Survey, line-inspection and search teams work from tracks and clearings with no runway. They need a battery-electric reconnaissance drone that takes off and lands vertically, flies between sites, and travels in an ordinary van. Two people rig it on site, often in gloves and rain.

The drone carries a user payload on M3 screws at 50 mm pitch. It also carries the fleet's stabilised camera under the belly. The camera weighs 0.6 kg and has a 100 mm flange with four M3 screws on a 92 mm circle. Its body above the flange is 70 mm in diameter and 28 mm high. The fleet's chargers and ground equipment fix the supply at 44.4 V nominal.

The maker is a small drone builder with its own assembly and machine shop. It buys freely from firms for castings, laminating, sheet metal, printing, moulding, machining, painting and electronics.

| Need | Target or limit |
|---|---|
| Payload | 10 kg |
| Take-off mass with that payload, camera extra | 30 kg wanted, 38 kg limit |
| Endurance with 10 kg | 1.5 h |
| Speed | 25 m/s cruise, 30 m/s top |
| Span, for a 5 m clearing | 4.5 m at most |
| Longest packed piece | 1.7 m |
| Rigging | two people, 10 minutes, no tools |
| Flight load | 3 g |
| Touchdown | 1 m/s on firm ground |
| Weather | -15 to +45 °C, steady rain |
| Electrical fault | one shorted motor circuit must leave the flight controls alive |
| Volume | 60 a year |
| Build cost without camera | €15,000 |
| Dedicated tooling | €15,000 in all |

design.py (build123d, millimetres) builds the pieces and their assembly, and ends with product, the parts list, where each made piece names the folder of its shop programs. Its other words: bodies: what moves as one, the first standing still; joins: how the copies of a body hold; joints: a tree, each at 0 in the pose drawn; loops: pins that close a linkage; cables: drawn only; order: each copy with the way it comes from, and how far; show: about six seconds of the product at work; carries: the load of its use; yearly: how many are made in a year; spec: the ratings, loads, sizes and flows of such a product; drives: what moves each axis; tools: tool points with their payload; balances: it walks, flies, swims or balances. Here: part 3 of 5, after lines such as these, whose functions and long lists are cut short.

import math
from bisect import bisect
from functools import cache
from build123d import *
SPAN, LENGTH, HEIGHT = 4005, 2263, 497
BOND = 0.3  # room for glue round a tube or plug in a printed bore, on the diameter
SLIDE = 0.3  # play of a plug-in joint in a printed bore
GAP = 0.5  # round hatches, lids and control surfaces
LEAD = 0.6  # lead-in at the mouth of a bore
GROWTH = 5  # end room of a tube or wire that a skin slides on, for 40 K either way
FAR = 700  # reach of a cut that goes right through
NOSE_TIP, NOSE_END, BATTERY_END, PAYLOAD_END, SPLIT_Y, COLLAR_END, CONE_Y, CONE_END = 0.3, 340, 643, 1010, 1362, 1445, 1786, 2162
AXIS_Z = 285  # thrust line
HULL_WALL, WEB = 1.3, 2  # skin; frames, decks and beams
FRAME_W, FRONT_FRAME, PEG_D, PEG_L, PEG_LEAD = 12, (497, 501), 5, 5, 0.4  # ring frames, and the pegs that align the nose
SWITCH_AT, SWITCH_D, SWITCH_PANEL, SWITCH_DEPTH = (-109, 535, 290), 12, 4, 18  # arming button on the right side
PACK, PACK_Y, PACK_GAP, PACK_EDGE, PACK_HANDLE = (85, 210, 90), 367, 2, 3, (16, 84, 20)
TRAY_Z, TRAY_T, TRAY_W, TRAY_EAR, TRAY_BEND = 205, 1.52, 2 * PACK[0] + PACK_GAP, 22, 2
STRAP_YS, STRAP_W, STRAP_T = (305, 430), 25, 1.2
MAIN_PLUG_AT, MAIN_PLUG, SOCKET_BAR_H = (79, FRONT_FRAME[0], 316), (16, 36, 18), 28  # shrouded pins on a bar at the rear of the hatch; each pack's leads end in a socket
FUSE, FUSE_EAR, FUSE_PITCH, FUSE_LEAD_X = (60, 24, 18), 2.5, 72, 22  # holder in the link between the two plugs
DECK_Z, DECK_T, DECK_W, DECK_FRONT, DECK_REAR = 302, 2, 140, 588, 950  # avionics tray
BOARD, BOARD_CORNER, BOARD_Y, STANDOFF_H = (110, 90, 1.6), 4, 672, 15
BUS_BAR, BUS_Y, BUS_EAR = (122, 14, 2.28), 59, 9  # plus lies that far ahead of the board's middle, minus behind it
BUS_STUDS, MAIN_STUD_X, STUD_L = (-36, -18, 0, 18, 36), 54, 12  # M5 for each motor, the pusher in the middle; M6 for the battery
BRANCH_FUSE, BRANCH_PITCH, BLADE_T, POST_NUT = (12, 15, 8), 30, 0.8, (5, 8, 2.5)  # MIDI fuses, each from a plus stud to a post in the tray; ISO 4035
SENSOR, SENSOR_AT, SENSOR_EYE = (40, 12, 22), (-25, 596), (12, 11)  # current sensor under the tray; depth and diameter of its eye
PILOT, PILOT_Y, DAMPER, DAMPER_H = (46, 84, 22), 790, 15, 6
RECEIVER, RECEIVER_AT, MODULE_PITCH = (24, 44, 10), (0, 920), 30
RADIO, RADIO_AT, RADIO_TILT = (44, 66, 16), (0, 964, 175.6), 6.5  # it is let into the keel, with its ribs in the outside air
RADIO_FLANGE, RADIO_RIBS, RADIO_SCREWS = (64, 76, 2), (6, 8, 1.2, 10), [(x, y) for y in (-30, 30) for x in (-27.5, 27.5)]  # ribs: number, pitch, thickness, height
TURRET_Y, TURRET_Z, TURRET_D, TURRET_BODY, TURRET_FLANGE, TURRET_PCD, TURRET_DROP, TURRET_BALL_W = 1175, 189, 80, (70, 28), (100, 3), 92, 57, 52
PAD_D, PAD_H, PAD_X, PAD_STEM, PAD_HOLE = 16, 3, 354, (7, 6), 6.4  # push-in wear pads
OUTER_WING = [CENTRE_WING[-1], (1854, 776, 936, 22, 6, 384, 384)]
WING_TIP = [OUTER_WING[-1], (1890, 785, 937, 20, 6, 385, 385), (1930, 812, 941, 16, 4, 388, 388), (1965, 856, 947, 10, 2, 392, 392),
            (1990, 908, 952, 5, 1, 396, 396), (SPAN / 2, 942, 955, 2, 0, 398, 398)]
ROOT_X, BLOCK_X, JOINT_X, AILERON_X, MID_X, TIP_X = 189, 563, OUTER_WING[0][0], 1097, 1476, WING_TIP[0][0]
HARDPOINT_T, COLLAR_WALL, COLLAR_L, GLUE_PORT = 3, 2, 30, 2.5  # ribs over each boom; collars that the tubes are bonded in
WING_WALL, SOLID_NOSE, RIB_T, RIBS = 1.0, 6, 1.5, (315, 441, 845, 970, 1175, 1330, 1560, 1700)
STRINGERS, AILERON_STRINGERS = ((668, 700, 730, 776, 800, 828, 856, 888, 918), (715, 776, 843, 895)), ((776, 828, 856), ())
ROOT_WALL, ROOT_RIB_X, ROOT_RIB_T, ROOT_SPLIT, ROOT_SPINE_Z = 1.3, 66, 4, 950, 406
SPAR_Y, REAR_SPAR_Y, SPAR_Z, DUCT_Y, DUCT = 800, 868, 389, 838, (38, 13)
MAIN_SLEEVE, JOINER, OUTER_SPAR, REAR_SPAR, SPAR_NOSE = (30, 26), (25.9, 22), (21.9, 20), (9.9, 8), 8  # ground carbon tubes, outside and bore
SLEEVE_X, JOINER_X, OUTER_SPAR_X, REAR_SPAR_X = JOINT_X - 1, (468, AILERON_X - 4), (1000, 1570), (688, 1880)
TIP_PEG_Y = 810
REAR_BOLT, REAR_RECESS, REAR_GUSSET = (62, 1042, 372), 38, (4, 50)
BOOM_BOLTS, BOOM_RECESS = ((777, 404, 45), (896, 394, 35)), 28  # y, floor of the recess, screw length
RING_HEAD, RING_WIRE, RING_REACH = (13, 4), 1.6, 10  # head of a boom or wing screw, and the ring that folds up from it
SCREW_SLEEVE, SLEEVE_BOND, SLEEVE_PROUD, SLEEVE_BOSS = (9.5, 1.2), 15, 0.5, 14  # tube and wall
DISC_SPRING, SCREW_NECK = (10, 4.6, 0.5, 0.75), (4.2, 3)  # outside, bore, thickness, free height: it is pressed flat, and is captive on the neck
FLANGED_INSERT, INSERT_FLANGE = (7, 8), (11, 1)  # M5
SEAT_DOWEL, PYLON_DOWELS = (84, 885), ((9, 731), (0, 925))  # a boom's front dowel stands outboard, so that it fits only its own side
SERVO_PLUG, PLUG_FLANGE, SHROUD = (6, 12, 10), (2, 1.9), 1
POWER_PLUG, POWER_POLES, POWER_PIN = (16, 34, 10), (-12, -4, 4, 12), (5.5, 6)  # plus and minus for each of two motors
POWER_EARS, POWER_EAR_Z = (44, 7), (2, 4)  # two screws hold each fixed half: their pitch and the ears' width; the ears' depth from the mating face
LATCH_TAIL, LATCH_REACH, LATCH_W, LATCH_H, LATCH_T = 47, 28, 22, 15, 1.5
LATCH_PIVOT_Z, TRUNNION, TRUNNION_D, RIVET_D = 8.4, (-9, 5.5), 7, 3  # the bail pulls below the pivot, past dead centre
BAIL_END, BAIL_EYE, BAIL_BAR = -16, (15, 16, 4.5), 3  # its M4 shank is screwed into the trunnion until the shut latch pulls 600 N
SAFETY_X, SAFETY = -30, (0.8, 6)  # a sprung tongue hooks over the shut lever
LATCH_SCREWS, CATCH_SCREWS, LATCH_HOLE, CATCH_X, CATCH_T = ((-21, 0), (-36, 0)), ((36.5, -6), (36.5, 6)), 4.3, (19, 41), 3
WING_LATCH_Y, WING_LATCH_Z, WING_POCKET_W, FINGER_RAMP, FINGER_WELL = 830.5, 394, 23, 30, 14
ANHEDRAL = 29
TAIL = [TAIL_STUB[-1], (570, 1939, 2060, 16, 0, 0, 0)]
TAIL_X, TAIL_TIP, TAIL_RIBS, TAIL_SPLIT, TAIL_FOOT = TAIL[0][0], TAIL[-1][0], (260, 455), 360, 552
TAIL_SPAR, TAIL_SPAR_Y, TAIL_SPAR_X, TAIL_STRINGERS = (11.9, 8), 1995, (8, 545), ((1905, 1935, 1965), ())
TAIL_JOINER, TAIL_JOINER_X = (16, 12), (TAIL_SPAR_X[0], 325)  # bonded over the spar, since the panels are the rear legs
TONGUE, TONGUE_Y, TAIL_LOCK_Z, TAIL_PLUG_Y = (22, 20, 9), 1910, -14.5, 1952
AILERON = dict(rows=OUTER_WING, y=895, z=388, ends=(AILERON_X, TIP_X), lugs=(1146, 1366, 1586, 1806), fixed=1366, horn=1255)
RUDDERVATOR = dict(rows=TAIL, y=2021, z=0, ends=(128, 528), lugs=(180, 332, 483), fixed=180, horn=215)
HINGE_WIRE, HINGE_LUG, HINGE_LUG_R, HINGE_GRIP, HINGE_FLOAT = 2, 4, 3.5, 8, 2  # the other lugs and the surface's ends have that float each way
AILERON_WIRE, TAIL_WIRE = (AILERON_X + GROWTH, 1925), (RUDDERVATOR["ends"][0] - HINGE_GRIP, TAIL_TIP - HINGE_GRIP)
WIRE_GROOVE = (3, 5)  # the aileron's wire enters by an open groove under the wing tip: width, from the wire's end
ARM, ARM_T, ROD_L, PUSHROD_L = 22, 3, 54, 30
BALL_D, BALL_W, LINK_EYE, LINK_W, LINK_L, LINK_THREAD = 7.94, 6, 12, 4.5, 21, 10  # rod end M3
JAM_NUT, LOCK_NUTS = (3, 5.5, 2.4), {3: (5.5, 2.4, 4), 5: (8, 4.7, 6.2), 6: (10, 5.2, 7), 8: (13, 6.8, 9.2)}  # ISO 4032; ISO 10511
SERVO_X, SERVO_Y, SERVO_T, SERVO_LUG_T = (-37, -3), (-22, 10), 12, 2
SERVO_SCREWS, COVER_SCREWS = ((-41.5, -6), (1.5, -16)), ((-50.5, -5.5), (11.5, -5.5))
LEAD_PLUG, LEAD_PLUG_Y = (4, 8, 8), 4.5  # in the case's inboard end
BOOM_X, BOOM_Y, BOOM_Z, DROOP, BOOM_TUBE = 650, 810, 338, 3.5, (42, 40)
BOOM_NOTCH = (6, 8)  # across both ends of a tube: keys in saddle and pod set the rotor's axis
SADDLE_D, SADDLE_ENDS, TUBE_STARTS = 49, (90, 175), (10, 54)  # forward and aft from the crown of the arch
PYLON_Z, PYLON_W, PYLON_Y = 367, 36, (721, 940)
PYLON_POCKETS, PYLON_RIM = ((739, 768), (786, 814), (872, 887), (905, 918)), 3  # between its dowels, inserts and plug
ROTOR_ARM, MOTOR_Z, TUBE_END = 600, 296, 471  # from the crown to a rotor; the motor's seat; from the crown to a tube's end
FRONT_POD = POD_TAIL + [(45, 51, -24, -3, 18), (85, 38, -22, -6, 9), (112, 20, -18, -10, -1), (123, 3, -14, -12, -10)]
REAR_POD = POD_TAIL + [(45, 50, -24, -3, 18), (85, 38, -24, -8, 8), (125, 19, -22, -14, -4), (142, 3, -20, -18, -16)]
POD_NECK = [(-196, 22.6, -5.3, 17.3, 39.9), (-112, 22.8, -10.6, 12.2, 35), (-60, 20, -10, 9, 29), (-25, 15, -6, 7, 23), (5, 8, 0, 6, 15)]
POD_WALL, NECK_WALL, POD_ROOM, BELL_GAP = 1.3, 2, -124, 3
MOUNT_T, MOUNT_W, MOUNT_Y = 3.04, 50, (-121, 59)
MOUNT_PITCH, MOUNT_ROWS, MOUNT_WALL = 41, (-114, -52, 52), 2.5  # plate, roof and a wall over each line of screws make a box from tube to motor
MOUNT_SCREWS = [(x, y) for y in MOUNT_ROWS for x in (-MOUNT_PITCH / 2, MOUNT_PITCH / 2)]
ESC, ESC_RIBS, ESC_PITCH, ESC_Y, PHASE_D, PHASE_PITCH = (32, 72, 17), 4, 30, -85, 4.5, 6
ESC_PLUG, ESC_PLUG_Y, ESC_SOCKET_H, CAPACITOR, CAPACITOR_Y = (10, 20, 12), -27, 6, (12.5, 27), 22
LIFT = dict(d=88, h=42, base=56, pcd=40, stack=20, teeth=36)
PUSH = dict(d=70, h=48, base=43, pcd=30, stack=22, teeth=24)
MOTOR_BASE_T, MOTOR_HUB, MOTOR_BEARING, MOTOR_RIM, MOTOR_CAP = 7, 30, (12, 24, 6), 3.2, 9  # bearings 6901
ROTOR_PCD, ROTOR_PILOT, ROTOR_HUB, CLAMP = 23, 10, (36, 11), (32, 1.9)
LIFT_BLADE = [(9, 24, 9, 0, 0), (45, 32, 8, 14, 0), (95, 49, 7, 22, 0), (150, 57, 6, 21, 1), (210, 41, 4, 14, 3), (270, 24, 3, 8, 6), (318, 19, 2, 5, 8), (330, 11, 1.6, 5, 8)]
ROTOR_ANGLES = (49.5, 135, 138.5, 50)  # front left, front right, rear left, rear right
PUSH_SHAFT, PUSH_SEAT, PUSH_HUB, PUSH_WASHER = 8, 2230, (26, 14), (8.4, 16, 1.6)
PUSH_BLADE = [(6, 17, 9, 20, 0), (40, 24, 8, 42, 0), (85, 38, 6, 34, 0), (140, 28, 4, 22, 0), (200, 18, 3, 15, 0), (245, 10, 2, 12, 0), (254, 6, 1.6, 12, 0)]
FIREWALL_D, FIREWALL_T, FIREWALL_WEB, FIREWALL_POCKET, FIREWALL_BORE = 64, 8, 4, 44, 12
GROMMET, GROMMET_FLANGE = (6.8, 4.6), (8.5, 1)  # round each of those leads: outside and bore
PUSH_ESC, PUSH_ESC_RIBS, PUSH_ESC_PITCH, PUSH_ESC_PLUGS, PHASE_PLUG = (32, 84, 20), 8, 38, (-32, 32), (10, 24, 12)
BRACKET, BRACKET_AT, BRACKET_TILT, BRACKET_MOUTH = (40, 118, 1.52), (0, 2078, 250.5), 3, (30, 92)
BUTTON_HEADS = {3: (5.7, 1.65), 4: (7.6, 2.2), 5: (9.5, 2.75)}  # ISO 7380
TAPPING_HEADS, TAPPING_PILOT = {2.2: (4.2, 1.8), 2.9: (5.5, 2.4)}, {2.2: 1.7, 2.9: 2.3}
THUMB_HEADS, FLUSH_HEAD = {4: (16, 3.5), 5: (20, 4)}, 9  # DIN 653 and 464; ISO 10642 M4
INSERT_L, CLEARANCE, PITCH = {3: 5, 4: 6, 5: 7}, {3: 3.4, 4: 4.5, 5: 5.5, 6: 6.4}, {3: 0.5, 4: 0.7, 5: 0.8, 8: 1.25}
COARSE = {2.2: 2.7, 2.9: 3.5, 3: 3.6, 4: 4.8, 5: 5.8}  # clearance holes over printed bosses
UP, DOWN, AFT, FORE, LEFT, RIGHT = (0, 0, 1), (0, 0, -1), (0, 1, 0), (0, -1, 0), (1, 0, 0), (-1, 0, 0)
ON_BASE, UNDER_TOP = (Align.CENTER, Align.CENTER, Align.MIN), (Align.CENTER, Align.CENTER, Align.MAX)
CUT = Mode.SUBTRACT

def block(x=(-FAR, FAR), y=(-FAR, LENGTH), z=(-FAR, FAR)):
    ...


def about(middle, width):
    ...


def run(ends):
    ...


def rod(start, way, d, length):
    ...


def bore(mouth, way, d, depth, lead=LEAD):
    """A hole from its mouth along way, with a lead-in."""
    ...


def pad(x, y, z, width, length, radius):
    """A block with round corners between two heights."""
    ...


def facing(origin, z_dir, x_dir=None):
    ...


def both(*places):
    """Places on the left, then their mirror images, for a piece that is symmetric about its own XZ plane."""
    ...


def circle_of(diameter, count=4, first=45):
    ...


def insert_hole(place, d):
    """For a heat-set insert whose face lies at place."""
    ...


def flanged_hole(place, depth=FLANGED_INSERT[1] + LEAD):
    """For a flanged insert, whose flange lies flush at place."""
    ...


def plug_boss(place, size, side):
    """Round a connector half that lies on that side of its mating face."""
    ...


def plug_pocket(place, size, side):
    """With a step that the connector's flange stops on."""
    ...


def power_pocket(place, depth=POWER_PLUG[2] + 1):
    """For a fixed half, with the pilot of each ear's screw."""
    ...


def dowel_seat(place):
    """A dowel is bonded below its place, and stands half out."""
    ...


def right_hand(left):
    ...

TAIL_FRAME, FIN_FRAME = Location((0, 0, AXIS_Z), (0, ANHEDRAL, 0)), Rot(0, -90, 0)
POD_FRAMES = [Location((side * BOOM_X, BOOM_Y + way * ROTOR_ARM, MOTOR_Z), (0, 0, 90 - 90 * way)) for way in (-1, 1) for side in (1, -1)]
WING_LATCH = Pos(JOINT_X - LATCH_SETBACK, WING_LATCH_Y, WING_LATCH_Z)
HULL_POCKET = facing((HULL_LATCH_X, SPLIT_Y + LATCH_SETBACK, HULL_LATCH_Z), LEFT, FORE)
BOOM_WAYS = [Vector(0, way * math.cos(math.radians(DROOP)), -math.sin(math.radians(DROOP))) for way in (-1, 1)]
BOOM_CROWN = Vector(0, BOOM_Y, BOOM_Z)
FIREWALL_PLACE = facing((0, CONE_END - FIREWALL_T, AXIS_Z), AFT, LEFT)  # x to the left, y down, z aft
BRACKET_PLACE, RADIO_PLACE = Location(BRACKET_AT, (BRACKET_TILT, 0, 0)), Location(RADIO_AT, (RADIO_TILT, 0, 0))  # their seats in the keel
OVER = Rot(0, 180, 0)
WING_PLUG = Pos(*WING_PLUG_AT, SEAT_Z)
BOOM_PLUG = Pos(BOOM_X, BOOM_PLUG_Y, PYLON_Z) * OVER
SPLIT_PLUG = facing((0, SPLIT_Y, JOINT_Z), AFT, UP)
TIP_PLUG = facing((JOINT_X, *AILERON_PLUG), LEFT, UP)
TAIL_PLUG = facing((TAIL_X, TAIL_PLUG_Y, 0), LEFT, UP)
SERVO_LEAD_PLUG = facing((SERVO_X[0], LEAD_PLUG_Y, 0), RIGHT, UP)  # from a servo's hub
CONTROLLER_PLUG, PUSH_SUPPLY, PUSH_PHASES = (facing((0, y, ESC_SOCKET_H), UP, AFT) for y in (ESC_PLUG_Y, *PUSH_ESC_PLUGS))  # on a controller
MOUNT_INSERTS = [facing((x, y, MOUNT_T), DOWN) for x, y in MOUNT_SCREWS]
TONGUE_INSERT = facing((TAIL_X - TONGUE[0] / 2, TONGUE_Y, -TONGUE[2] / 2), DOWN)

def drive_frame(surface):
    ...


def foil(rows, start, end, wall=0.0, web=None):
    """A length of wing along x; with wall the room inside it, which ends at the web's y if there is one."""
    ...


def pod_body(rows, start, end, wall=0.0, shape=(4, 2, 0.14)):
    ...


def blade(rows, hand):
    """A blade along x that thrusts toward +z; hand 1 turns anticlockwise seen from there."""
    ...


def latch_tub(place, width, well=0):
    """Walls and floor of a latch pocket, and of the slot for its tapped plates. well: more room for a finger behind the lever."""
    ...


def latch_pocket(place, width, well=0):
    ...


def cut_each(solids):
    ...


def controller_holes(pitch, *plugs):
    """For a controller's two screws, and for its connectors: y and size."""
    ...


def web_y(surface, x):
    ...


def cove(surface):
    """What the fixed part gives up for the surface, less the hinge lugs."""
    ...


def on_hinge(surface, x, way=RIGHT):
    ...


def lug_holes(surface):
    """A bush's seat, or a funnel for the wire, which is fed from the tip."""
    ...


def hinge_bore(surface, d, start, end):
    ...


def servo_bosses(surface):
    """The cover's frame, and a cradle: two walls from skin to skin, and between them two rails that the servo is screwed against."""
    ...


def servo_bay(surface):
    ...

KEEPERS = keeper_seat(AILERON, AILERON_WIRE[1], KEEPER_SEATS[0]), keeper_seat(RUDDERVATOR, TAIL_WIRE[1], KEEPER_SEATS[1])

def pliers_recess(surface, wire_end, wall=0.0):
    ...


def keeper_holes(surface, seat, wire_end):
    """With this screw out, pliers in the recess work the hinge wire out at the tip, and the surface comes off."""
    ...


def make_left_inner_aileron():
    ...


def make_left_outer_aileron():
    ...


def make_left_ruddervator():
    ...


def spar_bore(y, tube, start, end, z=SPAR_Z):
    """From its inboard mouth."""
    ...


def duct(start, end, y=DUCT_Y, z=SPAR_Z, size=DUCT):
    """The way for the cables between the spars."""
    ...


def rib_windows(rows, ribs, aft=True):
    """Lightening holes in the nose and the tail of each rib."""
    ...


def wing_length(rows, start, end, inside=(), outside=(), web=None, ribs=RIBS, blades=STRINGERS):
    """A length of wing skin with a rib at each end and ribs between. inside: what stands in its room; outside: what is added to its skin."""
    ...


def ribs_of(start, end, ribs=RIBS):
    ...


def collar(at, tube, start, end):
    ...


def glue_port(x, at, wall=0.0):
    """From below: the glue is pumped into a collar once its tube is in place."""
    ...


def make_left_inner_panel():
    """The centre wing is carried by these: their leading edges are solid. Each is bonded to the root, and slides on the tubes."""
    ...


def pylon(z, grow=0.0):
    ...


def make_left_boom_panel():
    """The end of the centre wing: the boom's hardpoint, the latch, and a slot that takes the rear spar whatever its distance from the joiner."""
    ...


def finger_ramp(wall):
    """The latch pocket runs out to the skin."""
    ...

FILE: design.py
def rear_spar_bore(start, end):
    return spar_bore(REAR_SPAR_Y, REAR_SPAR, start, end + 1)


@cache
def make_left_outer_root():
    """The outer wing's skin is bonded to its spars in the two collars at this panel's root, and nowhere else."""
    spars, port_x = (((SPAR_Y, SPAR_Z), JOINER), ((REAR_SPAR_Y, SPAR_Z), REAR_SPAR)), JOINT_X + COLLAR_L / 2
    inside = [*latch_tub(WING_LATCH, WING_POCKET_W), finger_ramp(1.5), plug_boss(TIP_PLUG, SERVO_PLUG, 1), collar(*spars[0], AILERON_X - COLLAR_L / 2, AILERON_X),
              *(collar(at, tube, JOINT_X, JOINT_X + COLLAR_L) for at, tube in spars), *(glue_port(port_x, at, WEB) for at, _ in spars)]
    with BuildPart() as panel:
        add(wing_length(OUTER_WING, JOINT_X, AILERON_X, inside))
        add([spar_bore(SPAR_Y, JOINER, JOINT_X, AILERON_X + 1), rear_spar_bore(JOINT_X, AILERON_X), duct(RIBS[2] - WEB, AILERON_X + 1),
             *rib_windows(OUTER_WING, ribs_of(JOINT_X, AILERON_X)[1:-1]), *rib_windows(OUTER_WING, [AILERON_X], aft=False)], mode=CUT)
        add([*latch_pocket(WING_LATCH, WING_POCKET_W), finger_ramp(0), plug_pocket(TIP_PLUG, SERVO_PLUG, 1), *(glue_port(port_x, at) for at, _ in spars)], mode=CUT)
    return panel.part


def aileron_panel(start, end, inside=()):
    with BuildPart() as panel:
        add(wing_length(OUTER_WING, start, end, inside, web=web_y(AILERON, start), blades=AILERON_STRINGERS))
        add(cove(AILERON), mode=CUT)
        add([spar_bore(SPAR_Y, OUTER_SPAR, start, min(end + 1, OUTER_SPAR_X[1] + GROWTH)), rear_spar_bore(start, end), *lug_holes(AILERON),
             *(duct(x - WEB - 1, x + WEB + 1, size=(DUCT[0], DUCT[1] - 2)) for x in ribs_of(start, end)), *rib_windows(OUTER_WING, ribs_of(start, end), aft=False)], mode=CUT)
    return panel.part


@cache
def make_left_servo_panel():
    with BuildPart() as panel:
        add(aileron_panel(AILERON_X, MID_X, servo_bosses(AILERON)))
        add(servo_bay(AILERON), mode=CUT)
    return panel.part


@cache
def make_left_outer_panel():
    with BuildPart() as panel:
        add(aileron_panel(MID_X, TIP_X))
        add(bore((TIP_X, TIP_PEG_Y, SPAR_Z), RIGHT, PEG_D + SLIDE, WEB + 1), mode=CUT)
    return panel.part


def wire_groove():
    """Where the tip curls up, the hinge wire's bore opens downward over its whole width, behind a square step."""
    width, setback = WIRE_GROOVE
    with BuildPart() as groove:
        with BuildSketch(Plane.YZ.offset(AILERON_WIRE[1] + setback)):
            with Locations((AILERON["y"], AILERON["z"] - width)):
                SlotCenterToCenter(2 * width, width, rotation=90)
        extrude(amount=SPAN / 2 - AILERON_WIRE[1])
    return groove.part

@cache
def make_left_wing_tip():
    with BuildPart() as room:
        add(foil(WING_TIP, TIP_X + WEB, WING_TIP[3][0] - 15, ROOT_WALL))
        cut_each([rod((TIP_X, REAR_SPAR_Y, SPAR_Z), LEFT, REAR_SPAR[0] + 3, REAR_SPAR_X[1] - TIP_X), hinge_bore(AILERON, 6, TIP_X, SPAN / 2),
                  KEEPERS[0] * rod((0, 0, 10), DOWN, 9, 30), pliers_recess(AILERON, AILERON_WIRE[1], ROOT_WALL)])
    with BuildPart() as tip:
        add(foil(WING_TIP, TIP_X, SPAN / 2))
        add(room.part, mode=CUT)
        add(rod((TIP_X + 1, TIP_PEG_Y, SPAR_Z), RIGHT, PEG_D, PEG_L))
        add([spar_bore(REAR_SPAR_Y, REAR_SPAR, TIP_X, REAR_SPAR_X[1] + GROWTH + 1), duct(TIP_X - 1, TIP_X + WEB + 1, size=(DUCT[0], DUCT[1] - 2)),
             bore((TIP_X, AILERON["y"], AILERON["z"]), LEFT, HINGE_WIRE + SLIDE, SPAN / 2 - TIP_X)], mode=CUT)
        cut_each([*keeper_holes(AILERON, KEEPERS[0], AILERON_WIRE[1]), wire_groove()])
    return tip.part


# ======== Tail panels ========

TAIL_PAD = ((TAIL_FRAME * Pos(TAIL_FOOT, TAIL_SPAR_Y)).position.X, TAIL_SPAR_Y, PAD_H)


@cache
def tail_panel():
    (length, width, thick), (root, tip) = TONGUE, RUDDERVATOR["ends"]
    inside = [*servo_bosses(RUDDERVATOR), plug_boss(TAIL_PLUG, SERVO_PLUG, 1), block((TAIL_X, TAIL_X + 4)), block(about(TAIL_SPLIT, 2 * WEB)),
              block((TAIL_FOOT - 12, TAIL_TIP), (TAIL_SPAR_Y - PAD_D + 2, LENGTH)),
              *(rod((x, TAIL_SPAR_Y, 0), LEFT, tube[0] + 2 * COLLAR_WALL, COLLAR_L)  # the joiner is bonded in the first collar
                for x, tube in ((TAIL_X, TAIL_JOINER), (TAIL_FOOT - COLLAR_L, TAIL_SPAR)))]
    with BuildPart() as panel:
        add(wing_length(TAIL, TAIL_X, TAIL_TIP, inside, web=web_y(RUDDERVATOR, TAIL_X), ribs=TAIL_RIBS, blades=TAIL_STRINGERS))
        add(TAIL_FRAME.inverse() * rod(TAIL_PAD, UP, PAD_D + 1, 14))  # heel for the wear pad
        with BuildSketch(Plane.XY.offset(-thick / 2)) as tongue:
            with Locations((TAIL_X, TONGUE_Y)):
                Rectangle(length, width, align=(Align.MAX, Align.CENTER))
            chamfer(tongue.vertices().group_by(Axis.X)[0], 2)
        extrude(amount=thick)
        cut_each([cove(RUDDERVATOR), spar_bore(TAIL_SPAR_Y, TAIL_JOINER, TAIL_X, TAIL_RIBS[0] + WEB, 0)])
        add([spar_bore(TAIL_SPAR_Y, TAIL_SPAR, TAIL_X, TAIL_SPAR_X[1] + 3, 0), *lug_holes(RUDDERVATOR), hinge_bore(RUDDERVATOR, HINGE_WIRE + SLIDE, tip - 1, TAIL_TIP + 1),
             on_hinge(RUDDERVATOR, root) * bore((0, 0, 0), UP, HINGE_WIRE + SLIDE, HINGE_GRIP + GROWTH, 1),
             insert_hole(TONGUE_INSERT, 4), plug_pocket(TAIL_PLUG, SERVO_PLUG, 1), *(duct(x - WEB - 1, x + WEB + 1, TAIL_SPAR_Y - 32, 0, (34, 9)) for x in (*TAIL_RIBS, TAIL_SPLIT))], mode=CUT)
        cut_each([*servo_bay(RUDDERVATOR), *keeper_holes(RUDDERVATOR, KEEPERS[1], TAIL_WIRE[1]), TAIL_FRAME.inverse() * bore(TAIL_PAD, UP, PAD_HOLE, PAD_STEM[1] + 1)])
    return panel.part


@cache
def make_left_tail_root():
    with BuildPart() as root:
        add(tail_panel())
        add(block((TAIL_SPLIT, FAR)), mode=CUT)
    return root.part


@cache
def make_left_tail_foot():
    with BuildPart() as foot:
        add(tail_panel())
        add(block((0, TAIL_SPLIT)), mode=CUT)
    return foot.part


def make_right_inner_panel():
    return right_hand(make_left_inner_panel())


def make_right_boom_panel():
    return right_hand(make_left_boom_panel())


def make_right_outer_root():
    return right_hand(make_left_outer_root())


def make_right_servo_panel():
    return right_hand(make_left_servo_panel())


def make_right_outer_panel():
    return right_hand(make_left_outer_panel())


def make_right_wing_tip():
    return right_hand(make_left_wing_tip())


def make_right_inner_aileron():
    return right_hand(make_left_inner_aileron())


def make_right_outer_aileron():
    return right_hand(make_left_outer_aileron())


def make_right_tail_root():
    return right_hand(make_left_tail_root())


def make_right_tail_foot():
    return right_hand(make_left_tail_foot())


def make_right_ruddervator():
    return right_hand(make_left_ruddervator())


# ======== Booms ========

def tube_socket(floor, depth):
    """For the end of a boom tube, with two keys that enter its notch."""
    width, length = BOOM_NOTCH
    with BuildPart() as socket:
        add(bore((0, 0, depth), DOWN, BOOM_TUBE[0] + BOND, depth, 0.4))
        with BuildSketch(Plane.YZ) as key:
            Rectangle(width - 0.1, length - GAP, align=(Align.CENTER, Align.MIN))
            chamfer(key.vertices().group_by(Axis.Y)[-1], 1)
        extrude(amount=SADDLE_D, both=True, mode=CUT)
        Cylinder(BOOM_TUBE[1] / 2 - 1, length, align=ON_BASE)
    return floor * socket.part


def make_boom_tube(length):
    width, depth = BOOM_NOTCH
    with BuildPart() as tube:
        add(make_tube(BOOM_TUBE, length))
        with Locations((0, 0, 0), (0, 0, length)):
            Box(SADDLE_D, width, 2 * depth, mode=CUT)
    return tube.part


def make_boom_saddle():
    with BuildPart() as cheeks:
        add(pylon((BOOM_Z - 5, PYLON_Z)))
        add([pad(0, sum(ends) / 2, (BOOM_Z, PYLON_Z + 1), PYLON_W - 2 * PYLON_RIM, run(ends), 3) for ends in PYLON_POCKETS], mode=CUT)
    with BuildPart() as saddle:
        with BuildSketch(Plane(BOOM_CROWN + BOOM_WAYS[0] * SADDLE_ENDS[0], LEFT, -BOOM_WAYS[0])):
            Circle(SADDLE_D / 2)
        with BuildLine():
            FilletPolyline(BOOM_CROWN + BOOM_WAYS[0] * SADDLE_ENDS[0], BOOM_CROWN, BOOM_CROWN + BOOM_WAYS[1] * SADDLE_ENDS[1], radius=100)
        sweep()
        chamfer(saddle.edges().filter_by(GeomType.CIRCLE).filter_by(lambda e: abs(e.radius - SADDLE_D / 2) < 0.1 and abs(e.arc_center.Y - BOOM_Y) > 50), 2)
        add(cheeks.part)
        for way, start, end in zip(BOOM_WAYS, TUBE_STARTS, SADDLE_ENDS):
            add(tube_socket(facing(BOOM_CROWN + way * start, way, LEFT), end - start), mode=CUT)
        add(rod(BOOM_CROWN - BOOM_WAYS[1] * (TUBE_STARTS[0] + 5), BOOM_WAYS[1], BOOM_TUBE[1] - 2, sum(TUBE_STARTS) + 10), mode=CUT)  # the cables part here
        cut_each([*power_pocket(Pos(-BOOM_X, 0, 0) * BOOM_PLUG, 2 * POWER_PLUG[2]), *(hole for y, _, _ in BOOM_BOLTS for hole in flanged_hole(Pos(0, y, PYLON_Z)))])
        add([dowel_seat(Pos(side, y, PYLON_Z)) for x, y in PYLON_DOWELS for side in sorted({x, -x})], mode=CUT)
    return saddle.part


def mount_outline(grow=0.0):
    with BuildSketch() as outline:
        with Locations((0, sum(MOUNT_Y) / 2)):
            RectangleRounded(MOUNT_W + 2 * grow, run(MOUNT_Y) + 2 * grow, 5 + grow)
    return outline.sketch


def pod(rows):
    """Fairing and socket on the end of a boom tube. The motor's plate goes in from below, and closes the box."""
    socket = facing(Vector(0, -ROTOR_ARM, BOOM_Z - MOTOR_Z) + BOOM_WAYS[1] * TUBE_END, -BOOM_WAYS[1], LEFT)
    over_plate, front = (MOUNT_T, 2 * BOOM_TUBE[0]), MOUNT_ROWS[-1]
    with BuildPart() as room:
        add(pod_body(rows, POD_ROOM, rows[-2][0] - 4, POD_WALL))
        add(pod_body(POD_NECK, POD_ROOM - 1, POD_NECK[-2][0] - 15, NECK_WALL, (2, 2)))
        cut_each([*(block(about(x, MOUNT_WALL), (POD_ROOM - 2, front), over_plate) for x in about(0, MOUNT_PITCH)),
                  block(about(0, MOUNT_PITCH), about(front, MOUNT_WALL), over_plate)])
        add([place * rod((0, 0, 0), DOWN, 9, 30) for place in MOUNT_INSERTS], mode=CUT)
    with BuildPart() as shell:
        add(pod_body(rows, rows[0][0], rows[-1][0]))
        add(pod_body(POD_NECK, POD_NECK[0][0], POD_NECK[-1][0], shape=(2, 2)))
        add(room.part, mode=CUT)
        cut_each([tube_socket(socket, 100), socket * rod((0, 0, 1), DOWN, BOOM_TUBE[1] - 10, 9)])
        with BuildSketch(Plane.XY.offset(MOUNT_T)):
            add(mount_outline(GAP))
        extrude(amount=-40, mode=CUT)
        add(rod((0, 0, -4), DOWN, LIFT["d"] + 2 * BELL_GAP, 30), mode=CUT)
        add([insert_hole(place, 3) for place in MOUNT_INSERTS], mode=CUT)
    return shell.part


def make_front_pod():
    return pod(FRONT_POD)


def make_rear_pod():
    return pod(REAR_POD)


def make_motor_plate():
    """Carries a lift motor and its controller below it."""
    with BuildPart() as plate:
        with BuildSketch():
            add(mount_outline())
            Circle(9, mode=CUT)
            with Locations(*circle_of(LIFT["pcd"])):
                Circle(CLEARANCE[4] / 2, mode=CUT)
            with Locations(*MOUNT_SCREWS):
                Circle(COARSE[3] / 2, mode=CUT)
            with Locations((0, ESC_Y)):
                add(controller_holes(ESC_PITCH, (ESC_PLUG_Y, ESC_PLUG)), mode=CUT)
            with Locations((0, 36)):
                SlotOverall(30, 18, mode=CUT)
        extrude(amount=MOUNT_T)
    return plate.part


def make_rotor_clamp():
    with BuildPart() as clamp:
        with BuildSketch():
            Circle(CLAMP[0] / 2)
            Circle(ROTOR_PILOT / 2, mode=CUT)
            with PolarLocations(ROTOR_PCD / 2, 4, 45):
                Circle(CLEARANCE[3] / 2, mode=CUT)
        extrude(amount=CLAMP[1])
    return clamp.part


# ======== Bought: fasteners ========

def turned(*outline):
    """A body of revolution about z, from (radius, height) points."""
    with BuildPart() as body:
        with BuildSketch(Plane.XZ):
            Polygon(*outline, align=None)
        revolve(axis=Axis.Z)
    return body.part


def screw(d, length, head, key=0.0):
    """head: its outline from the rim up; key: the hexagon socket, across flats."""
    top = head[-1][1]
    with BuildPart() as body:
        add(turned((0, -length), (0.38 * d, -length), (d / 2, 0.12 * d - length), (d / 2, min(head[0][1], 0)), *head, (0, top)))
        if key:
            with BuildSketch(Plane.XY.offset(top)):
                RegularPolygon(key / 2, 6, major_radius=False)
            extrude(amount=-0.4 * d, mode=CUT)
    return body.part


def make_button_screw(d, length):
    across, high = BUTTON_HEADS[d]
    return screw(d, length, [(across / 2, 0), (across / 2, 0.15 * high), (0.42 * across, 0.6 * high), (0.24 * across, high)], d / 2 + 0.5)


def make_cap_screw(length):
    return screw(3, length, [(2.75, 0), (2.75, 2.7), (2.5, 3)], 2.5)


def make_countersunk_screw(length):
    return screw(4, length, [(2.02, -2.46), (4.48, 0)], 2.5)


def make_thumb_screw(d, length, collar=None):
    across, high = THUMB_HEADS[d]
    neck, low = ([(collar[0] / 2, 0), (collar[0] / 2, collar[1])], collar[1]) if collar else ([], 0)
    with BuildPart() as body:
        add(screw(d, length, [*neck, (across / 2 - 0.5, low), (across / 2, low + 0.5), (across / 2, low + high - 0.5), (across / 2 - 0.5, low + high)]))
        with Locations((0, 0, low)), PolarLocations(across / 2, 24):  # knurl
            Box(0.6, 0.6, 2 * high, rotation=(0, 0, 45), mode=CUT)
    return body.part


def make_tapping_screw(d, length):
    across, high = TAPPING_HEADS[d]
    with BuildPart() as body:
        add(turned((0, -length), (0.1 * d, -length), (d / 2, 0.8 * d - length), (d / 2, 0), (across / 2, 0), (across / 2, 0.55 * high), (across / 3, high), (0, high)))
        with Locations((0, 0, high)), PolarLocations(0, 2, angular_range=180):  # cross recess
            Box(d, 0.2 * d, high, mode=CUT)
    return body.part


def make_insert(d):
    return turned((d / 2, 0), (d / 2 + 0.5, 0), (d / 2 + 0.5, -INSERT_L[d]), (d / 2, -INSERT_L[d]))


def make_flanged_insert():
    (d, length), (flange, thick) = FLANGED_INSERT, INSERT_FLANGE
    return turned((2.5, 0), (flange / 2, 0), (flange / 2, -thick), (d / 2, -thick), (d / 2, -length), (2.5, -length))


def make_tube(size, length):
    with BuildPart() as tube:
        Cylinder(size[0] / 2, length, align=ON_BASE)
        Hole(size[1] / 2)
    return tube.part


def make_spar(size, length, nose=0):
    """A tube with chamfered edges; with nose, its first end is ground to a taper."""
    r, inner, edge = size[0] / 2, size[1] / 2, (size[0] - size[1]) / 5
    start = [(inner, 0), (r - 2 * edge, 0), (r, nose)] if nose else [(inner, edge), (inner + edge, 0), (r - edge, 0), (r, edge)]
    return turned(*start, (r, length - edge), (r - edge, length), (inner + edge, length), (inner, length - edge))


def make_pin(d, length, lead):
    with BuildPart() as pin:
        Cylinder(d / 2, length, align=ON_BASE)
        chamfer(pin.edges().filter_by(GeomType.CIRCLE), lead)
    return pin.part


def make_hexagon(d, flats, height):
    with BuildPart() as body:
        with BuildSketch():
            RegularPolygon(flats / 2, 6, major_radius=False)
            Circle(d / 2, mode=CUT)
        extrude(amount=height)
    return body.part


def make_lock_nut(d):
    flats, hexagon, high = LOCK_NUTS[d]
    with BuildPart() as nut:
        add(make_hexagon(d, flats, hexagon))
        add(turned((d / 2, hexagon), (0.47 * flats, hexagon), (0.4 * flats, high), (d / 2, high)))
    return nut.part


def make_ring_screw(length):
    across, high = RING_HEAD
    with BuildPart() as body:
        add(screw(5, length, [(across / 2, 0), (across / 2, high - 0.5), (across / 2 - 0.5, high)]))
        add(rod((0, -across, high / 2), AFT, RING_WIRE + 0.06, 2 * across), mode=CUT)
        add(Pos(0, 0, -SCREW_NECK[1]) * make_tube((across, SCREW_NECK[0]), SCREW_NECK[1]), mode=CUT)
    return body.part


def make_disc_spring():
    """At its free height, from its seat on the sleeve."""
    outside, inside, thick, free = DISC_SPRING
    seat, rim = -thick, SCREW_SLEEVE[0] / 2
    cone = lambda r: seat + (free - thick) * (rim - r) / (rim - inside / 2)
    return turned(*((r, cone(r) + z) for r, z in ((outside / 2, 0), (outside / 2, thick), (inside / 2, thick), (inside / 2, 0))))


def make_screw_ring():
    z = RING_HEAD[1] / 2
    with BuildPart() as ring:
        with BuildSketch(Plane((0, 1, z), z_dir=AFT)):
            Circle(RING_WIRE / 2)
        with BuildLine():
            FilletPolyline(*[(x, y, z) for x, y in ((0, 1), (0, RING_REACH), (1 - RING_REACH, RING_REACH), (1 - RING_REACH, -RING_REACH), (0, -RING_REACH), (0, -1))], radius=3)
        sweep()
    return ring.part


def make_wear_pad():
    r, length = PAD_STEM[0] / 2, PAD_STEM[1]
    return turned((0, length), (r - 1, length), (r, length - 1), (r, 0), (PAD_D / 2, 0), (0.42 * PAD_D, -PAD_H), (0, -PAD_H))


def make_lead_grommet():
    (outer, inner), (flange, thick) = GROMMET, GROMMET_FLANGE
    return turned((inner / 2, -FIREWALL_T), (outer / 2 - GAP, -FIREWALL_T), (outer / 2, GAP - FIREWALL_T), (outer / 2, 0), (flange / 2, 0), (flange / 2, thick), (inner / 2, thick))


# ======== Bought: motors and propellers ========

def bearing_seats(motor):
    return 2, motor["h"] - MOTOR_CAP - 1 - MOTOR_BEARING[2]


def stator_z(motor):
    return (MOTOR_BASE_T + motor["h"] - MOTOR_CAP + 3) / 2


def make_motor_base(motor):
    _, outside, width = MOTOR_BEARING
    low, high = bearing_seats(motor)
    with BuildPart() as base:
        add(turned((outside / 2, 0), (motor["base"] / 2, 0), (motor["base"] / 2, MOTOR_BASE_T), (MOTOR_HUB / 2, MOTOR_BASE_T), (MOTOR_HUB / 2, high + width),
                   (outside / 2, high + width), (outside / 2, high), (outside / 2 - 1.5, high), (outside / 2 - 1.5, low + width), (outside / 2, low + width)))
        with Locations(*circle_of(motor["pcd"])):
            Cylinder(2, MOTOR_BASE_T - 0.4, align=ON_BASE, mode=CUT)
    return base.part


def make_motor_stator(motor):
    tip = motor["d"] / 2 - MOTOR_RIM - 0.4
    coil = 0.24 * tip
    with BuildPart() as stator:
        with BuildSketch(Plane.XY.offset(stator_z(motor))):
            Circle(tip - coil)
            with PolarLocations(tip - coil / 2 - 0.5, motor["teeth"]):
                Rectangle(coil + 0.8, 5.6 * (tip - coil) / motor["teeth"])
            Circle(MOTOR_HUB / 2, mode=CUT)
        extrude(amount=motor["stack"] / 2, both=True)
    return stator.part


def make_motor_bearing():
    inside, outside, width = MOTOR_BEARING
    return make_tube((outside, inside + 0.04), width)


def bell(motor, seat):
    """Magnet ring, vented cap and shaft; seat: the outline of what carries the propeller."""
    r, h, shaft = motor["d"] / 2, motor["h"], MOTOR_BEARING[0] / 2
    rim, boss = r - MOTOR_RIM, MOTOR_HUB / 2 + 2
    with BuildPart() as body:
        add(turned((0, 1), (shaft, 1), (shaft, h - MOTOR_CAP - 0.9), (shaft + 2, h - MOTOR_CAP - 0.9), (shaft + 2, h - MOTOR_CAP), (boss, h - MOTOR_CAP), (boss, h - 4.5),
                   (rim, h - 7.5), (rim, MOTOR_BASE_T), (r, MOTOR_BASE_T), (r, h - 7), (r - 2, h - 5), (boss, h - 1), *seat))
        with Locations((0, 0, h - 4)), PolarLocations((boss + rim) / 2, 6):
            Cylinder(0.4 * (rim - boss), 8, mode=CUT)
    return body.part


def make_lift_bell():
    h, pilot = LIFT["h"], ROTOR_PILOT / 2 - 0.02
    with BuildPart() as body:
        add(bell(LIFT, [(CLAMP[0] / 2, h), (pilot, h), (pilot, h + 7), (pilot - LEAD, h + 8), (0, h + 8)]))
        with Locations(*[(x, y, h) for x, y in circle_of(ROTOR_PCD)]):
            Hole(1.5, depth=8)
    return body.part


PUSH_FACE = CONE_END - FIREWALL_T + FIREWALL_WEB


def make_pusher_bell():
    h, seat, end = PUSH["h"], PUSH_SEAT - PUSH_FACE, LENGTH - PUSH_FACE
    return bell(PUSH, [(PUSH_HUB[0] / 2, h + 2), (PUSH_HUB[0] / 2, seat), (PUSH_SHAFT / 2, seat), (PUSH_SHAFT / 2, end - 1), (PUSH_SHAFT / 2 - 1, end), (0, end)])


def propeller(rows, hand, hub, holes):
    with BuildPart() as prop:
        Cylinder(hub[0] / 2, hub[1])
        for angle in (0, 180):
            add(Rot(0, 0, angle) * blade(rows, hand))
        add([rod((x, y, -hub[1]), UP, d, 2 * hub[1]) for x, y, d in holes], mode=CUT)
    return prop.part


def make_rotor(hand):
    return propeller(LIFT_BLADE, hand, ROTOR_HUB, [(0, 0, ROTOR_PILOT), *((x, y, 3.2) for x, y in circle_of(ROTOR_PCD))])


def make_pusher_propeller():
    return propeller(PUSH_BLADE, -1, PUSH_HUB, [(0, 0, PUSH_SHAFT + 0.1)])


def controller(size, ribs, pitch, *inlets):
    """It hangs from z = 0, with its shrouded pins above. inlets: place, size and number of poles."""
    with BuildPart() as case:
        add(pad(0, 0, (-size[2], 0), size[0], size[1], 2))
        with Locations((0, 0, -size[2])), GridLocations(4, 1, 7, 1):  # cooling ribs
            Box(2, size[1] + 2, 2 * ribs, mode=CUT)
        with GridLocations(1, pitch, 1, 2):
            Cylinder(1.5, 8, align=UNDER_TOP, mode=CUT)
        for place, plug, poles in inlets:
            with Locations(place):
                Box(*plug[:2], ESC_SOCKET_H, align=UNDER_TOP)
            add(place * shroud(plug, poles), mode=CUT)
    return case.part


def make_speed_controller():
    return controller(ESC, ESC_RIBS, ESC_PITCH, (CONTROLLER_PLUG, ESC_PLUG, 2))


def make_pusher_controller():
    return controller(PUSH_ESC, PUSH_ESC_RIBS, PUSH_ESC_PITCH, (PUSH_SUPPLY, ESC_PLUG, 2), (PUSH_PHASES, PHASE_PLUG, 3))


def make_capacitor_bank():
    d, length = CAPACITOR
    with BuildPart() as bank:
        with BuildSketch(Plane.XZ):
            with Locations((0, d / 2)):
                SlotCenterToCenter(d, d)
        extrude(amount=-length)
    return bank.part


# ======== Bought: servos, rod ends and latches ========

def make_servo_case():
    """It lies flat in the wing: x along the output, z aft."""
    with BuildPart() as case:
        with BuildSketch(Plane.XZ):
            with Locations((sum(SERVO_X) / 2, sum(SERVO_Y) / 2)):
                RectangleRounded(SERVO_X[1] - SERVO_X[0], SERVO_Y[1] - SERVO_Y[0], 1.5)
        extrude(amount=SERVO_T / 2, both=True)
        with BuildSketch(Plane.XZ):
            for (x, y), edge in zip(SERVO_SCREWS, SERVO_X):
                with Locations(((x + edge) / 2, y)):
                    SlotCenterToCenter(abs(x - edge), 6.5)
            with Locations(*SERVO_SCREWS):
                Circle(1.2, mode=CUT)
        extrude(amount=SERVO_LUG_T / 2, both=True)
        add([rod((0, 0, 0), RIGHT, 6.05, 13), *(Rot(90, 0, 0) * SERVO_LEAD_PLUG * hole for hole in contacts(LEAD_PLUG))], mode=CUT)
    return case.part


def make_servo_output():
    with BuildPart() as output:
        with BuildSketch(Plane.YZ):
            Circle(4.5)
            with Locations((0, -ARM / 2)):
                SlotCenterToCenter(ARM, 7, rotation=90)
            with Locations((0, -ARM)):
                Circle(1.5, mode=CUT)
        extrude(amount=ARM_T)
        add(rod((0, 0, 0), RIGHT, 6, 12.9))
    return output.part


def make_pushrod():
    return turned((0, -PUSHROD_L), (1.15, -PUSHROD_L), (1.5, 0.35 - PUSHROD_L), (1.5, 0), (0, 0))


def make_rod_end_body():
    with BuildPart() as body:
        Cylinder(LINK_EYE / 2, LINK_W, rotation=(90, 0, 0))
        with Locations((0, 0, -LINK_L)):
            Cylinder(3.25, LINK_L - 5, align=ON_BASE)
            add(make_hexagon(3, 7, 3))
            Cylinder(1.5, LINK_THREAD, align=ON_BASE, mode=CUT)
        Sphere(BALL_D / 2 + 0.03, mode=CUT)
    return body.part


def make_rod_end_ball():
    with BuildPart() as ball:
        Sphere(BALL_D / 2)
        Box(BALL_D + 1, BALL_W, BALL_D + 1, mode=Mode.INTERSECT)
        Cylinder(1.52, BALL_D, rotation=(90, 0, 0), mode=CUT)
    return ball.part


LEVER_W, LEVER_R, HOOK_X = LATCH_W - 2, LATCH_H - LATCH_PIVOT_Z, LATCH_REACH - BAIL_BAR


def make_latch_base():
    width, ear = LEVER_W - 2 * LATCH_T - 0.3, LEVER_R - LATCH_T - 0.3
    with BuildPart() as base:
        add(block((LATCH_SCREWS[-1][0] - 6, ear), about(0, width), (0, LATCH_T)))
        fillet(base.edges().filter_by(Axis.Z).group_by(Axis.X)[0], width / 3)
        with BuildSketch(Plane.XZ):  # two ears, each with a rivet
            with Locations((0, LATCH_PIVOT_Z)):
                Circle(ear)
                Rectangle(2 * ear, LATCH_PIVOT_Z, align=(Align.CENTER, Align.MAX))
        extrude(amount=width / 2, both=True)
        add(rod((0, -LEVER_W / 2 - 0.5, LATCH_PIVOT_Z), AFT, RIVET_D, LEVER_W + 1))
        add(block(y=about(0, width - 2 * LATCH_T), z=(LATCH_T, LATCH_H)), mode=CUT)
        with BuildSketch(Plane.XZ):  # safety tongue
            Polygon(*[(SAFETY_X + x, z) for x, z in ((0, 0), (SAFETY[0], 0), (SAFETY[0], LATCH_H + 2), (0, LATCH_H + 2), (-1.2, LATCH_H + 0.1), (0, LATCH_H + 0.1))], align=None)
        extrude(amount=SAFETY[1] / 2, both=True)
        with Locations(*LATCH_SCREWS):
            Cylinder(LATCH_HOLE / 2, 3 * LATCH_T, mode=CUT)
    return base.part


def make_latch_lever():
    under, bend = LATCH_H - LATCH_T, -0.85 * LATCH_TAIL
    with BuildPart() as lever:
        with BuildSketch(Plane.XZ):  # flanges, deep at the pivots, and the finger tab
            Polygon((-LATCH_TAIL, LATCH_H + 2 * LATCH_T), (-LATCH_TAIL, LATCH_H + LATCH_T), (bend, under), (-0.72 * LATCH_TAIL, under - LATCH_T),
                    (TRUNNION[0] - 3, LATCH_T), (0, LATCH_PIVOT_Z - LEVER_R), (0, LATCH_H), (bend, LATCH_H), align=None)
            with Locations((0, LATCH_PIVOT_Z)):
                Circle(LEVER_R)
            with Locations((0, LATCH_PIVOT_Z), TRUNNION):
                Circle(RIVET_D / 2 + 0.05, mode=CUT)
        extrude(amount=LEVER_W / 2, both=True)
        add(block(y=about(0, LEVER_W - 2 * LATCH_T), z=(0, under)), mode=CUT)
        add([block((0, LATCH_REACH), about(0, LEVER_W - 2 * LATCH_T)), block((SAFETY_X - 0.1, SAFETY_X + 3), about(0, SAFETY[1] + 1))], mode=CUT)
        with Locations(*LATCH_SCREWS):  # the screws are reached through the lever
            Hole(BUTTON_HEADS[4][0] / 2 + GAP)
    return lever.part


def make_latch_trunnion():
    with BuildPart() as trunnion:
        with Locations((TRUNNION[0], 0, TRUNNION[1])):
            Cylinder(TRUNNION_D / 2, LEVER_W - 2 * LATCH_T - 0.3, rotation=(90, 0, 0))
            Cylinder(RIVET_D / 2, LEVER_W + 1, rotation=(90, 0, 0))
            Cylinder(2, 2 * TRUNNION_D, rotation=(0, 90, 0), mode=CUT)  # M4
    return trunnion.part


def make_latch_bail():
    length, width, thick = BAIL_EYE
    with BuildPart() as bail:
        with BuildSketch(Plane.XY.offset(TRUNNION[1])):
            with Locations((LATCH_REACH - length / 2, 0)):
                RectangleRounded(length, width, BAIL_BAR + 1)
                RectangleRounded(length - 2 * BAIL_BAR, width - 2 * BAIL_BAR, 1, mode=CUT)
        extrude(amount=thick / 2, both=True)
        add(rod((BAIL_END, 0, TRUNNION[1]), LEFT, 4, LATCH_REACH - length - BAIL_END + 1))
    return bail.part


def make_catch_plate():
    over = TRUNNION[1] + BAIL_EYE[2] / 2 + 0.25
    with BuildPart() as catch:
        add(pad(sum(CATCH_X) / 2, 0, (0, CATCH_T), run(CATCH_X), LATCH_W, 2))
        with BuildSketch(Plane.XZ) as hook:  # it reaches over the bail
            Polygon((HOOK_X - 4, 0), (HOOK_X, 0), (HOOK_X, over), (HOOK_X + 2, over), (HOOK_X + 2, over + CATCH_T), (HOOK_X - 4, over + CATCH_T), align=None)
            fillet(hook.vertices().group_by(Axis.Y)[-1].sort_by(Axis.X)[0], CATCH_T)
        extrude(amount=BAIL_EYE[1] / 2 - BAIL_BAR - 1, both=True)
        with Locations(*CATCH_SCREWS):
            Hole(LATCH_HOLE / 2)
    return catch.part


# ======== Bought: electrics ========

def contact_d(size):
    return 0.4 * min(size[:2])


def contacts(size, play=0.0):
    """Bores for a plug's two pins."""
    return [bore((0, y, 0), DOWN, contact_d(size) + play, size[2] / 2 + GAP, contact_d(size) / 8) for y in about(0, size[1] / 2)]


def make_plug(size, flanged=True):
    with BuildPart() as plug:
        Box(*size, align=ON_BASE)
        if flanged:
            Box(size[0], size[1] + 2 * PLUG_FLANGE[0], PLUG_FLANGE[1], align=ON_BASE)
        with GridLocations(1, size[1] / 2, 1, 2):
            Cylinder(contact_d(size) / 2, size[2] / 2, align=UNDER_TOP)
        chamfer(plug.edges().group_by(Axis.Z)[0], contact_d(size) / 6)
    return plug.part


def make_socket(size):
    with BuildPart() as socket:
        Box(*size, align=UNDER_TOP)
        Box(size[0], size[1] + 2 * PLUG_FLANGE[0], PLUG_FLANGE[1], align=UNDER_TOP)
        add(contacts(size, 0.1), mode=CUT)
    return socket.part


def shroud(size, poles=2):
    """The well that pins stand in, out of a finger's reach."""
    with BuildPart() as well:
        Box(size[0] - 2 * SHROUD, size[1] - 2 * SHROUD, size[2] / 2, align=UNDER_TOP)
        with Locations((0, 0, -GAP)), GridLocations(1, size[1] / poles, 1, poles):
            Cylinder(contact_d(size) / 2, size[2], align=UNDER_TOP, mode=CUT)
    return well.part


def make_main_plug():
    with BuildPart() as plug:
        Box(*MAIN_PLUG, align=UNDER_TOP)
        Box(MAIN_PLUG[0], MAIN_PLUG[1] + 2 * PLUG_FLANGE[0], PLUG_FLANGE[1], align=UNDER_TOP)
        add(shroud(MAIN_PLUG), mode=CUT)
    return plug.part


def make_lead_socket(size, poles=2):
    """The live end of a lead: its contacts lie deep in a nose, which enters the shroud."""
    depth = size[2] / 2 - 0.2
    with BuildPart() as socket:
        Box(*size, align=ON_BASE)
        Box(size[0] - 2 * SHROUD - 0.2, size[1] - 2 * SHROUD - 0.2, depth, align=UNDER_TOP)
        chamfer(socket.edges().group_by(Axis.Z)[0], 0.3)
        with Locations((0, 0, -depth)), GridLocations(1, size[1] / poles, 1, poles):
            Cylinder(contact_d(size) / 2, depth, align=ON_BASE, mode=CUT)
    return socket.part

def power_body():
    """Above its mating face. Its ears are set back by the heads of their screws."""
    with BuildPart() as body:
        Box(*POWER_PLUG, align=ON_BASE)
        with BuildSketch(Plane.XY.offset(POWER_EAR_Z[0])):
            SlotCenterToCenter(*POWER_EARS, rotation=90)
            with GridLocations(1, POWER_EARS[0], 1, 2):
                Circle(COARSE[2.2] / 2, mode=CUT)
        extrude(amount=run(POWER_EAR_Z))
    return body.part


def make_power_plug():
    with BuildPart() as plug:
        add(power_body())
        with Locations(*[(0, y) for y in POWER_POLES]):
            Cylinder(POWER_PIN[0] / 2, POWER_PIN[1], align=UNDER_TOP)
        chamfer(plug.edges().group_by(Axis.Z)[0], 1)
    return plug.part


def make_power_socket(play=0.1):
    with BuildPart() as socket:
        add(power_body())
        add([bore((0, y, 0), UP, POWER_PIN[0] + play, POWER_PIN[1] + GAP) for y in POWER_POLES], mode=CUT)
    return socket.part


def make_lug(size):
    stud, palm, width, reach, barrel, inside, length = size
    with BuildPart() as lug:
        with BuildSketch():
            Circle(width / 2)
            Polygon((0, -width / 2), (reach - length + 1, -barrel / 4), (reach - length + 1, barrel / 4), (0, width / 2), align=None)
            Circle(CLEARANCE[stud] / 2, mode=CUT)
        extrude(amount=palm)
        add(rod((reach, 0, barrel / 2 + 0.1), RIGHT, barrel, length))
        add(rod((reach, 0, barrel / 2 + 0.1), RIGHT, inside, length - 1.5), mode=CUT)
    return lug.part


def make_stud(d):
    return turned((0, 0), (d / 2, 0), (d / 2, STUD_L - LEAD), (d / 2 - LEAD, STUD_L), (0, STUD_L))


def make_branch_fuse():
    """From the top of the plus bar, along y. Its soft blades give the 0.2 by which the post's nut stands higher."""
    width, length, height = BRANCH_FUSE
    with BuildPart() as fuse:
        add(pad(0, BRANCH_PITCH / 2, (-2, height - 2), width, length, 1))
        for y, z, way in ((0, 0, 1), (BRANCH_PITCH, POST_NUT[2] - BUS_BAR[2], -1)):
            with BuildSketch(Plane.XY.offset(z)):
                with Locations((0, y + way * 2)):
                    RectangleRounded(width - 1, 15, 2)
                with Locations((0, y)):
                    Circle(CLEARANCE[5] / 2, mode=CUT)
            extrude(amount=BLADE_T)
    return fuse.part


def make_fuse_holder():
    with BuildPart() as holder:
        add(make_module(FUSE, 3))
        with BuildSketch():
            SlotCenterToCenter(FUSE_PITCH, 10)
            with GridLocations(FUSE_PITCH, 1, 2, 1):
                Circle(COARSE[2.9] / 2, mode=CUT)
        extrude(amount=FUSE_EAR)
    return holder.part


def make_current_sensor():
    with BuildPart() as sensor:
        add(pad(0, 0, (-SENSOR[2], 0), *SENSOR[:2], 2))
        add(rod((0, -SENSOR[1], -SENSOR_EYE[0]), AFT, SENSOR_EYE[1], 2 * SENSOR[1]), mode=CUT)
        with GridLocations(MODULE_PITCH, 1, 2, 1):
            Cylinder(1.5, 6, align=UNDER_TOP, mode=CUT)
    return sensor.part


def make_module(size, radius, tapped=False):
    """A cased unit that stands on z = 0."""
    with BuildPart() as case:
        add(pad(0, 0, (0, size[2]), size[0], size[1], radius))
        chamfer(case.edges().group_by(Axis.Z)[-1], radius / 3)
        if tapped:
            with GridLocations(1, MODULE_PITCH, 1, 2):
                Cylinder(1.5, 6, align=ON_BASE, mode=CUT)
    return case.part


def make_data_radio():
    """Its case stands on a ribbed flange, which is its heat sink."""
    (count, pitch, thick, high), under = RADIO_RIBS, -RADIO_FLANGE[2]
    with BuildPart() as radio:
        add([make_module(RADIO, 3), pad(0, 0, (under, 0), *RADIO_FLANGE[:2], 4)])
        with Locations((0, 0, under)), GridLocations(pitch, 1, count, 1):
            Box(thick, RADIO_FLANGE[1], high, align=UNDER_TOP)
        with Locations(*RADIO_SCREWS):
            Hole(COARSE[3] / 2)
    return radio.part


def make_battery_pack():
    with BuildPart() as pack:
        Box(*PACK, align=ON_BASE)
        fillet(pack.edges(), PACK_EDGE)
        with BuildSketch(Plane.YZ):  # handle
            with Locations((0, PACK[2])):
                RectangleRounded(PACK_HANDLE[1], 2 * PACK_HANDLE[2], 10)
                RectangleRounded(PACK_HANDLE[1] - 6, 2 * PACK_HANDLE[2] - 6, 7, mode=CUT)
        extrude(amount=PACK_HANDLE[0] / 2, both=True)
        with Locations((0, 14 - PACK[1] / 2, PACK[2])):  # balance socket
            Box(24, 6, 12, mode=CUT)
    return pack.part


def make_battery_strap():
    with BuildSketch() as load:
        Rectangle(TRAY_W, PACK[2] + TRAY_T, align=(Align.CENTER, Align.MIN))
        fillet(load.vertices().group_by(Axis.Y)[-1], PACK_EDGE)
    with BuildPart() as strap:
        with BuildSketch(Plane.XZ):
            offset(load.sketch, STRAP_T)
            add(load.sketch, mode=CUT)
        extrude(amount=STRAP_W / 2, both=True)
    return strap.part


def make_switch_body():
    r = SWITCH_D / 2
    return turned((0, -SWITCH_DEPTH), (r - 0.5, -SWITCH_DEPTH), (r - 0.5, -12), (r, -12), (r, 0), (r + 1, 0), (r + 0.5, 1.5), (r - 1.45, 1.5), (r - 1.45, -4), (0, -4))


def make_turret_base():
    with BuildPart() as base:
        Cylinder(TURRET_FLANGE[0] / 2, TURRET_FLANGE[1], align=UNDER_TOP)
        Cylinder(TURRET_BODY[0] / 2, TURRET_BODY[1], align=ON_BASE)
        add(rod((0, 0, -TURRET_FLANGE[1]), UP, 30.05, 20), mode=CUT)  # pan bearing
        with Locations(*circle_of(TURRET_PCD)):
            Hole(CLEARANCE[3] / 2)
    return base.part


def make_turret_yoke():
    top, r = -TURRET_FLANGE[1] - GAP, TURRET_D / 2
    with BuildPart() as yoke:
        with Locations((0, 0, -TURRET_DROP)):
            Cylinder(r, TURRET_DROP + top, align=ON_BASE)
            Sphere(r, arc_size2=0)
            Cylinder(r + 1, TURRET_BALL_W + 2 * GAP, rotation=(0, 90, 0), mode=CUT)
            Cylinder(8.03, TURRET_BALL_W + 16, rotation=(0, 90, 0), mode=CUT)  # tilt bearings
        add(rod((0, 0, top), UP, 30, 19.9 + GAP))
    return yoke.part


TURRET_FACE, TURRET_WINDOWS = 33, ((-7, 5, 20), (11, -7, 14))  # day and thermal cameras: x, z, diameter


def make_turret_ball():
    with BuildPart() as ball:
        Sphere(TURRET_D / 2)
        add(block(about(0, TURRET_BALL_W), (-TURRET_FACE, TURRET_D)), mode=Mode.INTERSECT)
        Cylinder(8, TURRET_BALL_W + 15.8, rotation=(0, 90, 0))
        add([rod((x, -TURRET_FACE, z), AFT, d, 3) for x, z, d in TURRET_WINDOWS], mode=CUT)
    return ball.part


# ======== Places of the copies ========

HERE = Location()
RIGHT_TAIL_FRAME = Location((0, 0, AXIS_Z), (0, -ANHEDRAL, 0))
DRIVES = drive_frame(AILERON), TAIL_FRAME * drive_frame(RUDDERVATOR)
LATCHES = WING_LATCH, HULL_POCKET
HEAD_RISE = SLEEVE_PROUD + DISC_SPRING[2]
BOOM_SCREWS, WING_SCREWS = [both(Pos(BOOM_X, y, floor + HEAD_RISE)) for y, floor, _ in BOOM_BOLTS], both(Pos(0, 0, HEAD_RISE) * Pos(*REAR_BOLT))
SADDLE_INSERTS = [Pos(BOOM_X, y, PYLON_Z) for y, _, _ in BOOM_BOLTS]
POWER_PLUGS = [*both(WING_PLUG), *both(BOOM_PLUG), SPLIT_PLUG]
WING_SOCKETS, POWER_SOCKETS = ([place * OVER for place in plugs] for plugs in (POWER_PLUGS[:2], POWER_PLUGS[2:]))
HUB_Z = MOTOR_Z - LIFT["h"]
HUBS = [Location((*tuple(pod.position)[:2], HUB_Z), (0, 0, angle)) for pod, angle in zip(POD_FRAMES, ROTOR_ANGLES)]
LIFT_PLACES = [pod * facing((0, 0, 0), DOWN, LEFT) for pod in POD_FRAMES]
PUSH_PLACE = FIREWALL_PLACE * Pos(0, 0, FIREWALL_WEB)
ESC_PLACES, PUSH_ESC_PLACE = [pod * Pos(0, ESC_Y) for pod in POD_FRAMES], BRACKET_PLACE * Pos(0, 0, -BRACKET[2])
ESC_BACKS = [place * Pos(0, 0, MOUNT_T) for place in ESC_PLACES]
CONTROLLER_SCREWS = [back * Pos(0, y) for back, pitch in zip([*ESC_BACKS, BRACKET_PLACE], [ESC_PITCH] * 4 + [PUSH_ESC_PITCH]) for y in about(0, pitch)]
CONTROLLER_PLUGS = [*(place * CONTROLLER_PLUG for place in ESC_PLACES), PUSH_ESC_PLACE * PUSH_SUPPLY]
CAPACITORS = [*(back * Pos(0, CAPACITOR_Y) for back in ESC_BACKS), BRACKET_PLACE * Pos(0, -CAPACITOR[1] / 2)]
SWITCH_PLACE = facing(SWITCH_AT, RIGHT)
TURRET_PLACE = Pos(0, TURRET_Y, TURRET_Z)
PACK_Z, DECK_TOP = TRAY_Z + TRAY_T, DECK_Z + DECK_T
BOARD_Z, PILOT_Z = DECK_TOP + BUS_BAR[2] + STANDOFF_H, DECK_TOP + DAMPER_H
BUS_PLACES = [Location((0, BOARD_Y + way * BUS_Y, DECK_TOP), 90 + 90 * way) for way in (-1, 1)]
BUS_TOP, POST_TOP = DECK_TOP + BUS_BAR[2], DECK_TOP + POST_NUT[2] + BLADE_T
BRANCH_FUSES = [BUS_PLACES[0] * Pos(x, 0, BUS_BAR[2]) for x in BUS_STUDS]
# Plus, then minus: each lug points along its x. A motor's plus lug lies on its fuse, at the post
MAIN_LUGS = [bar * Location((MAIN_STUD_X, 0, BUS_BAR[2]), angle) for bar, angle in zip(BUS_PLACES, (-90, 130))]
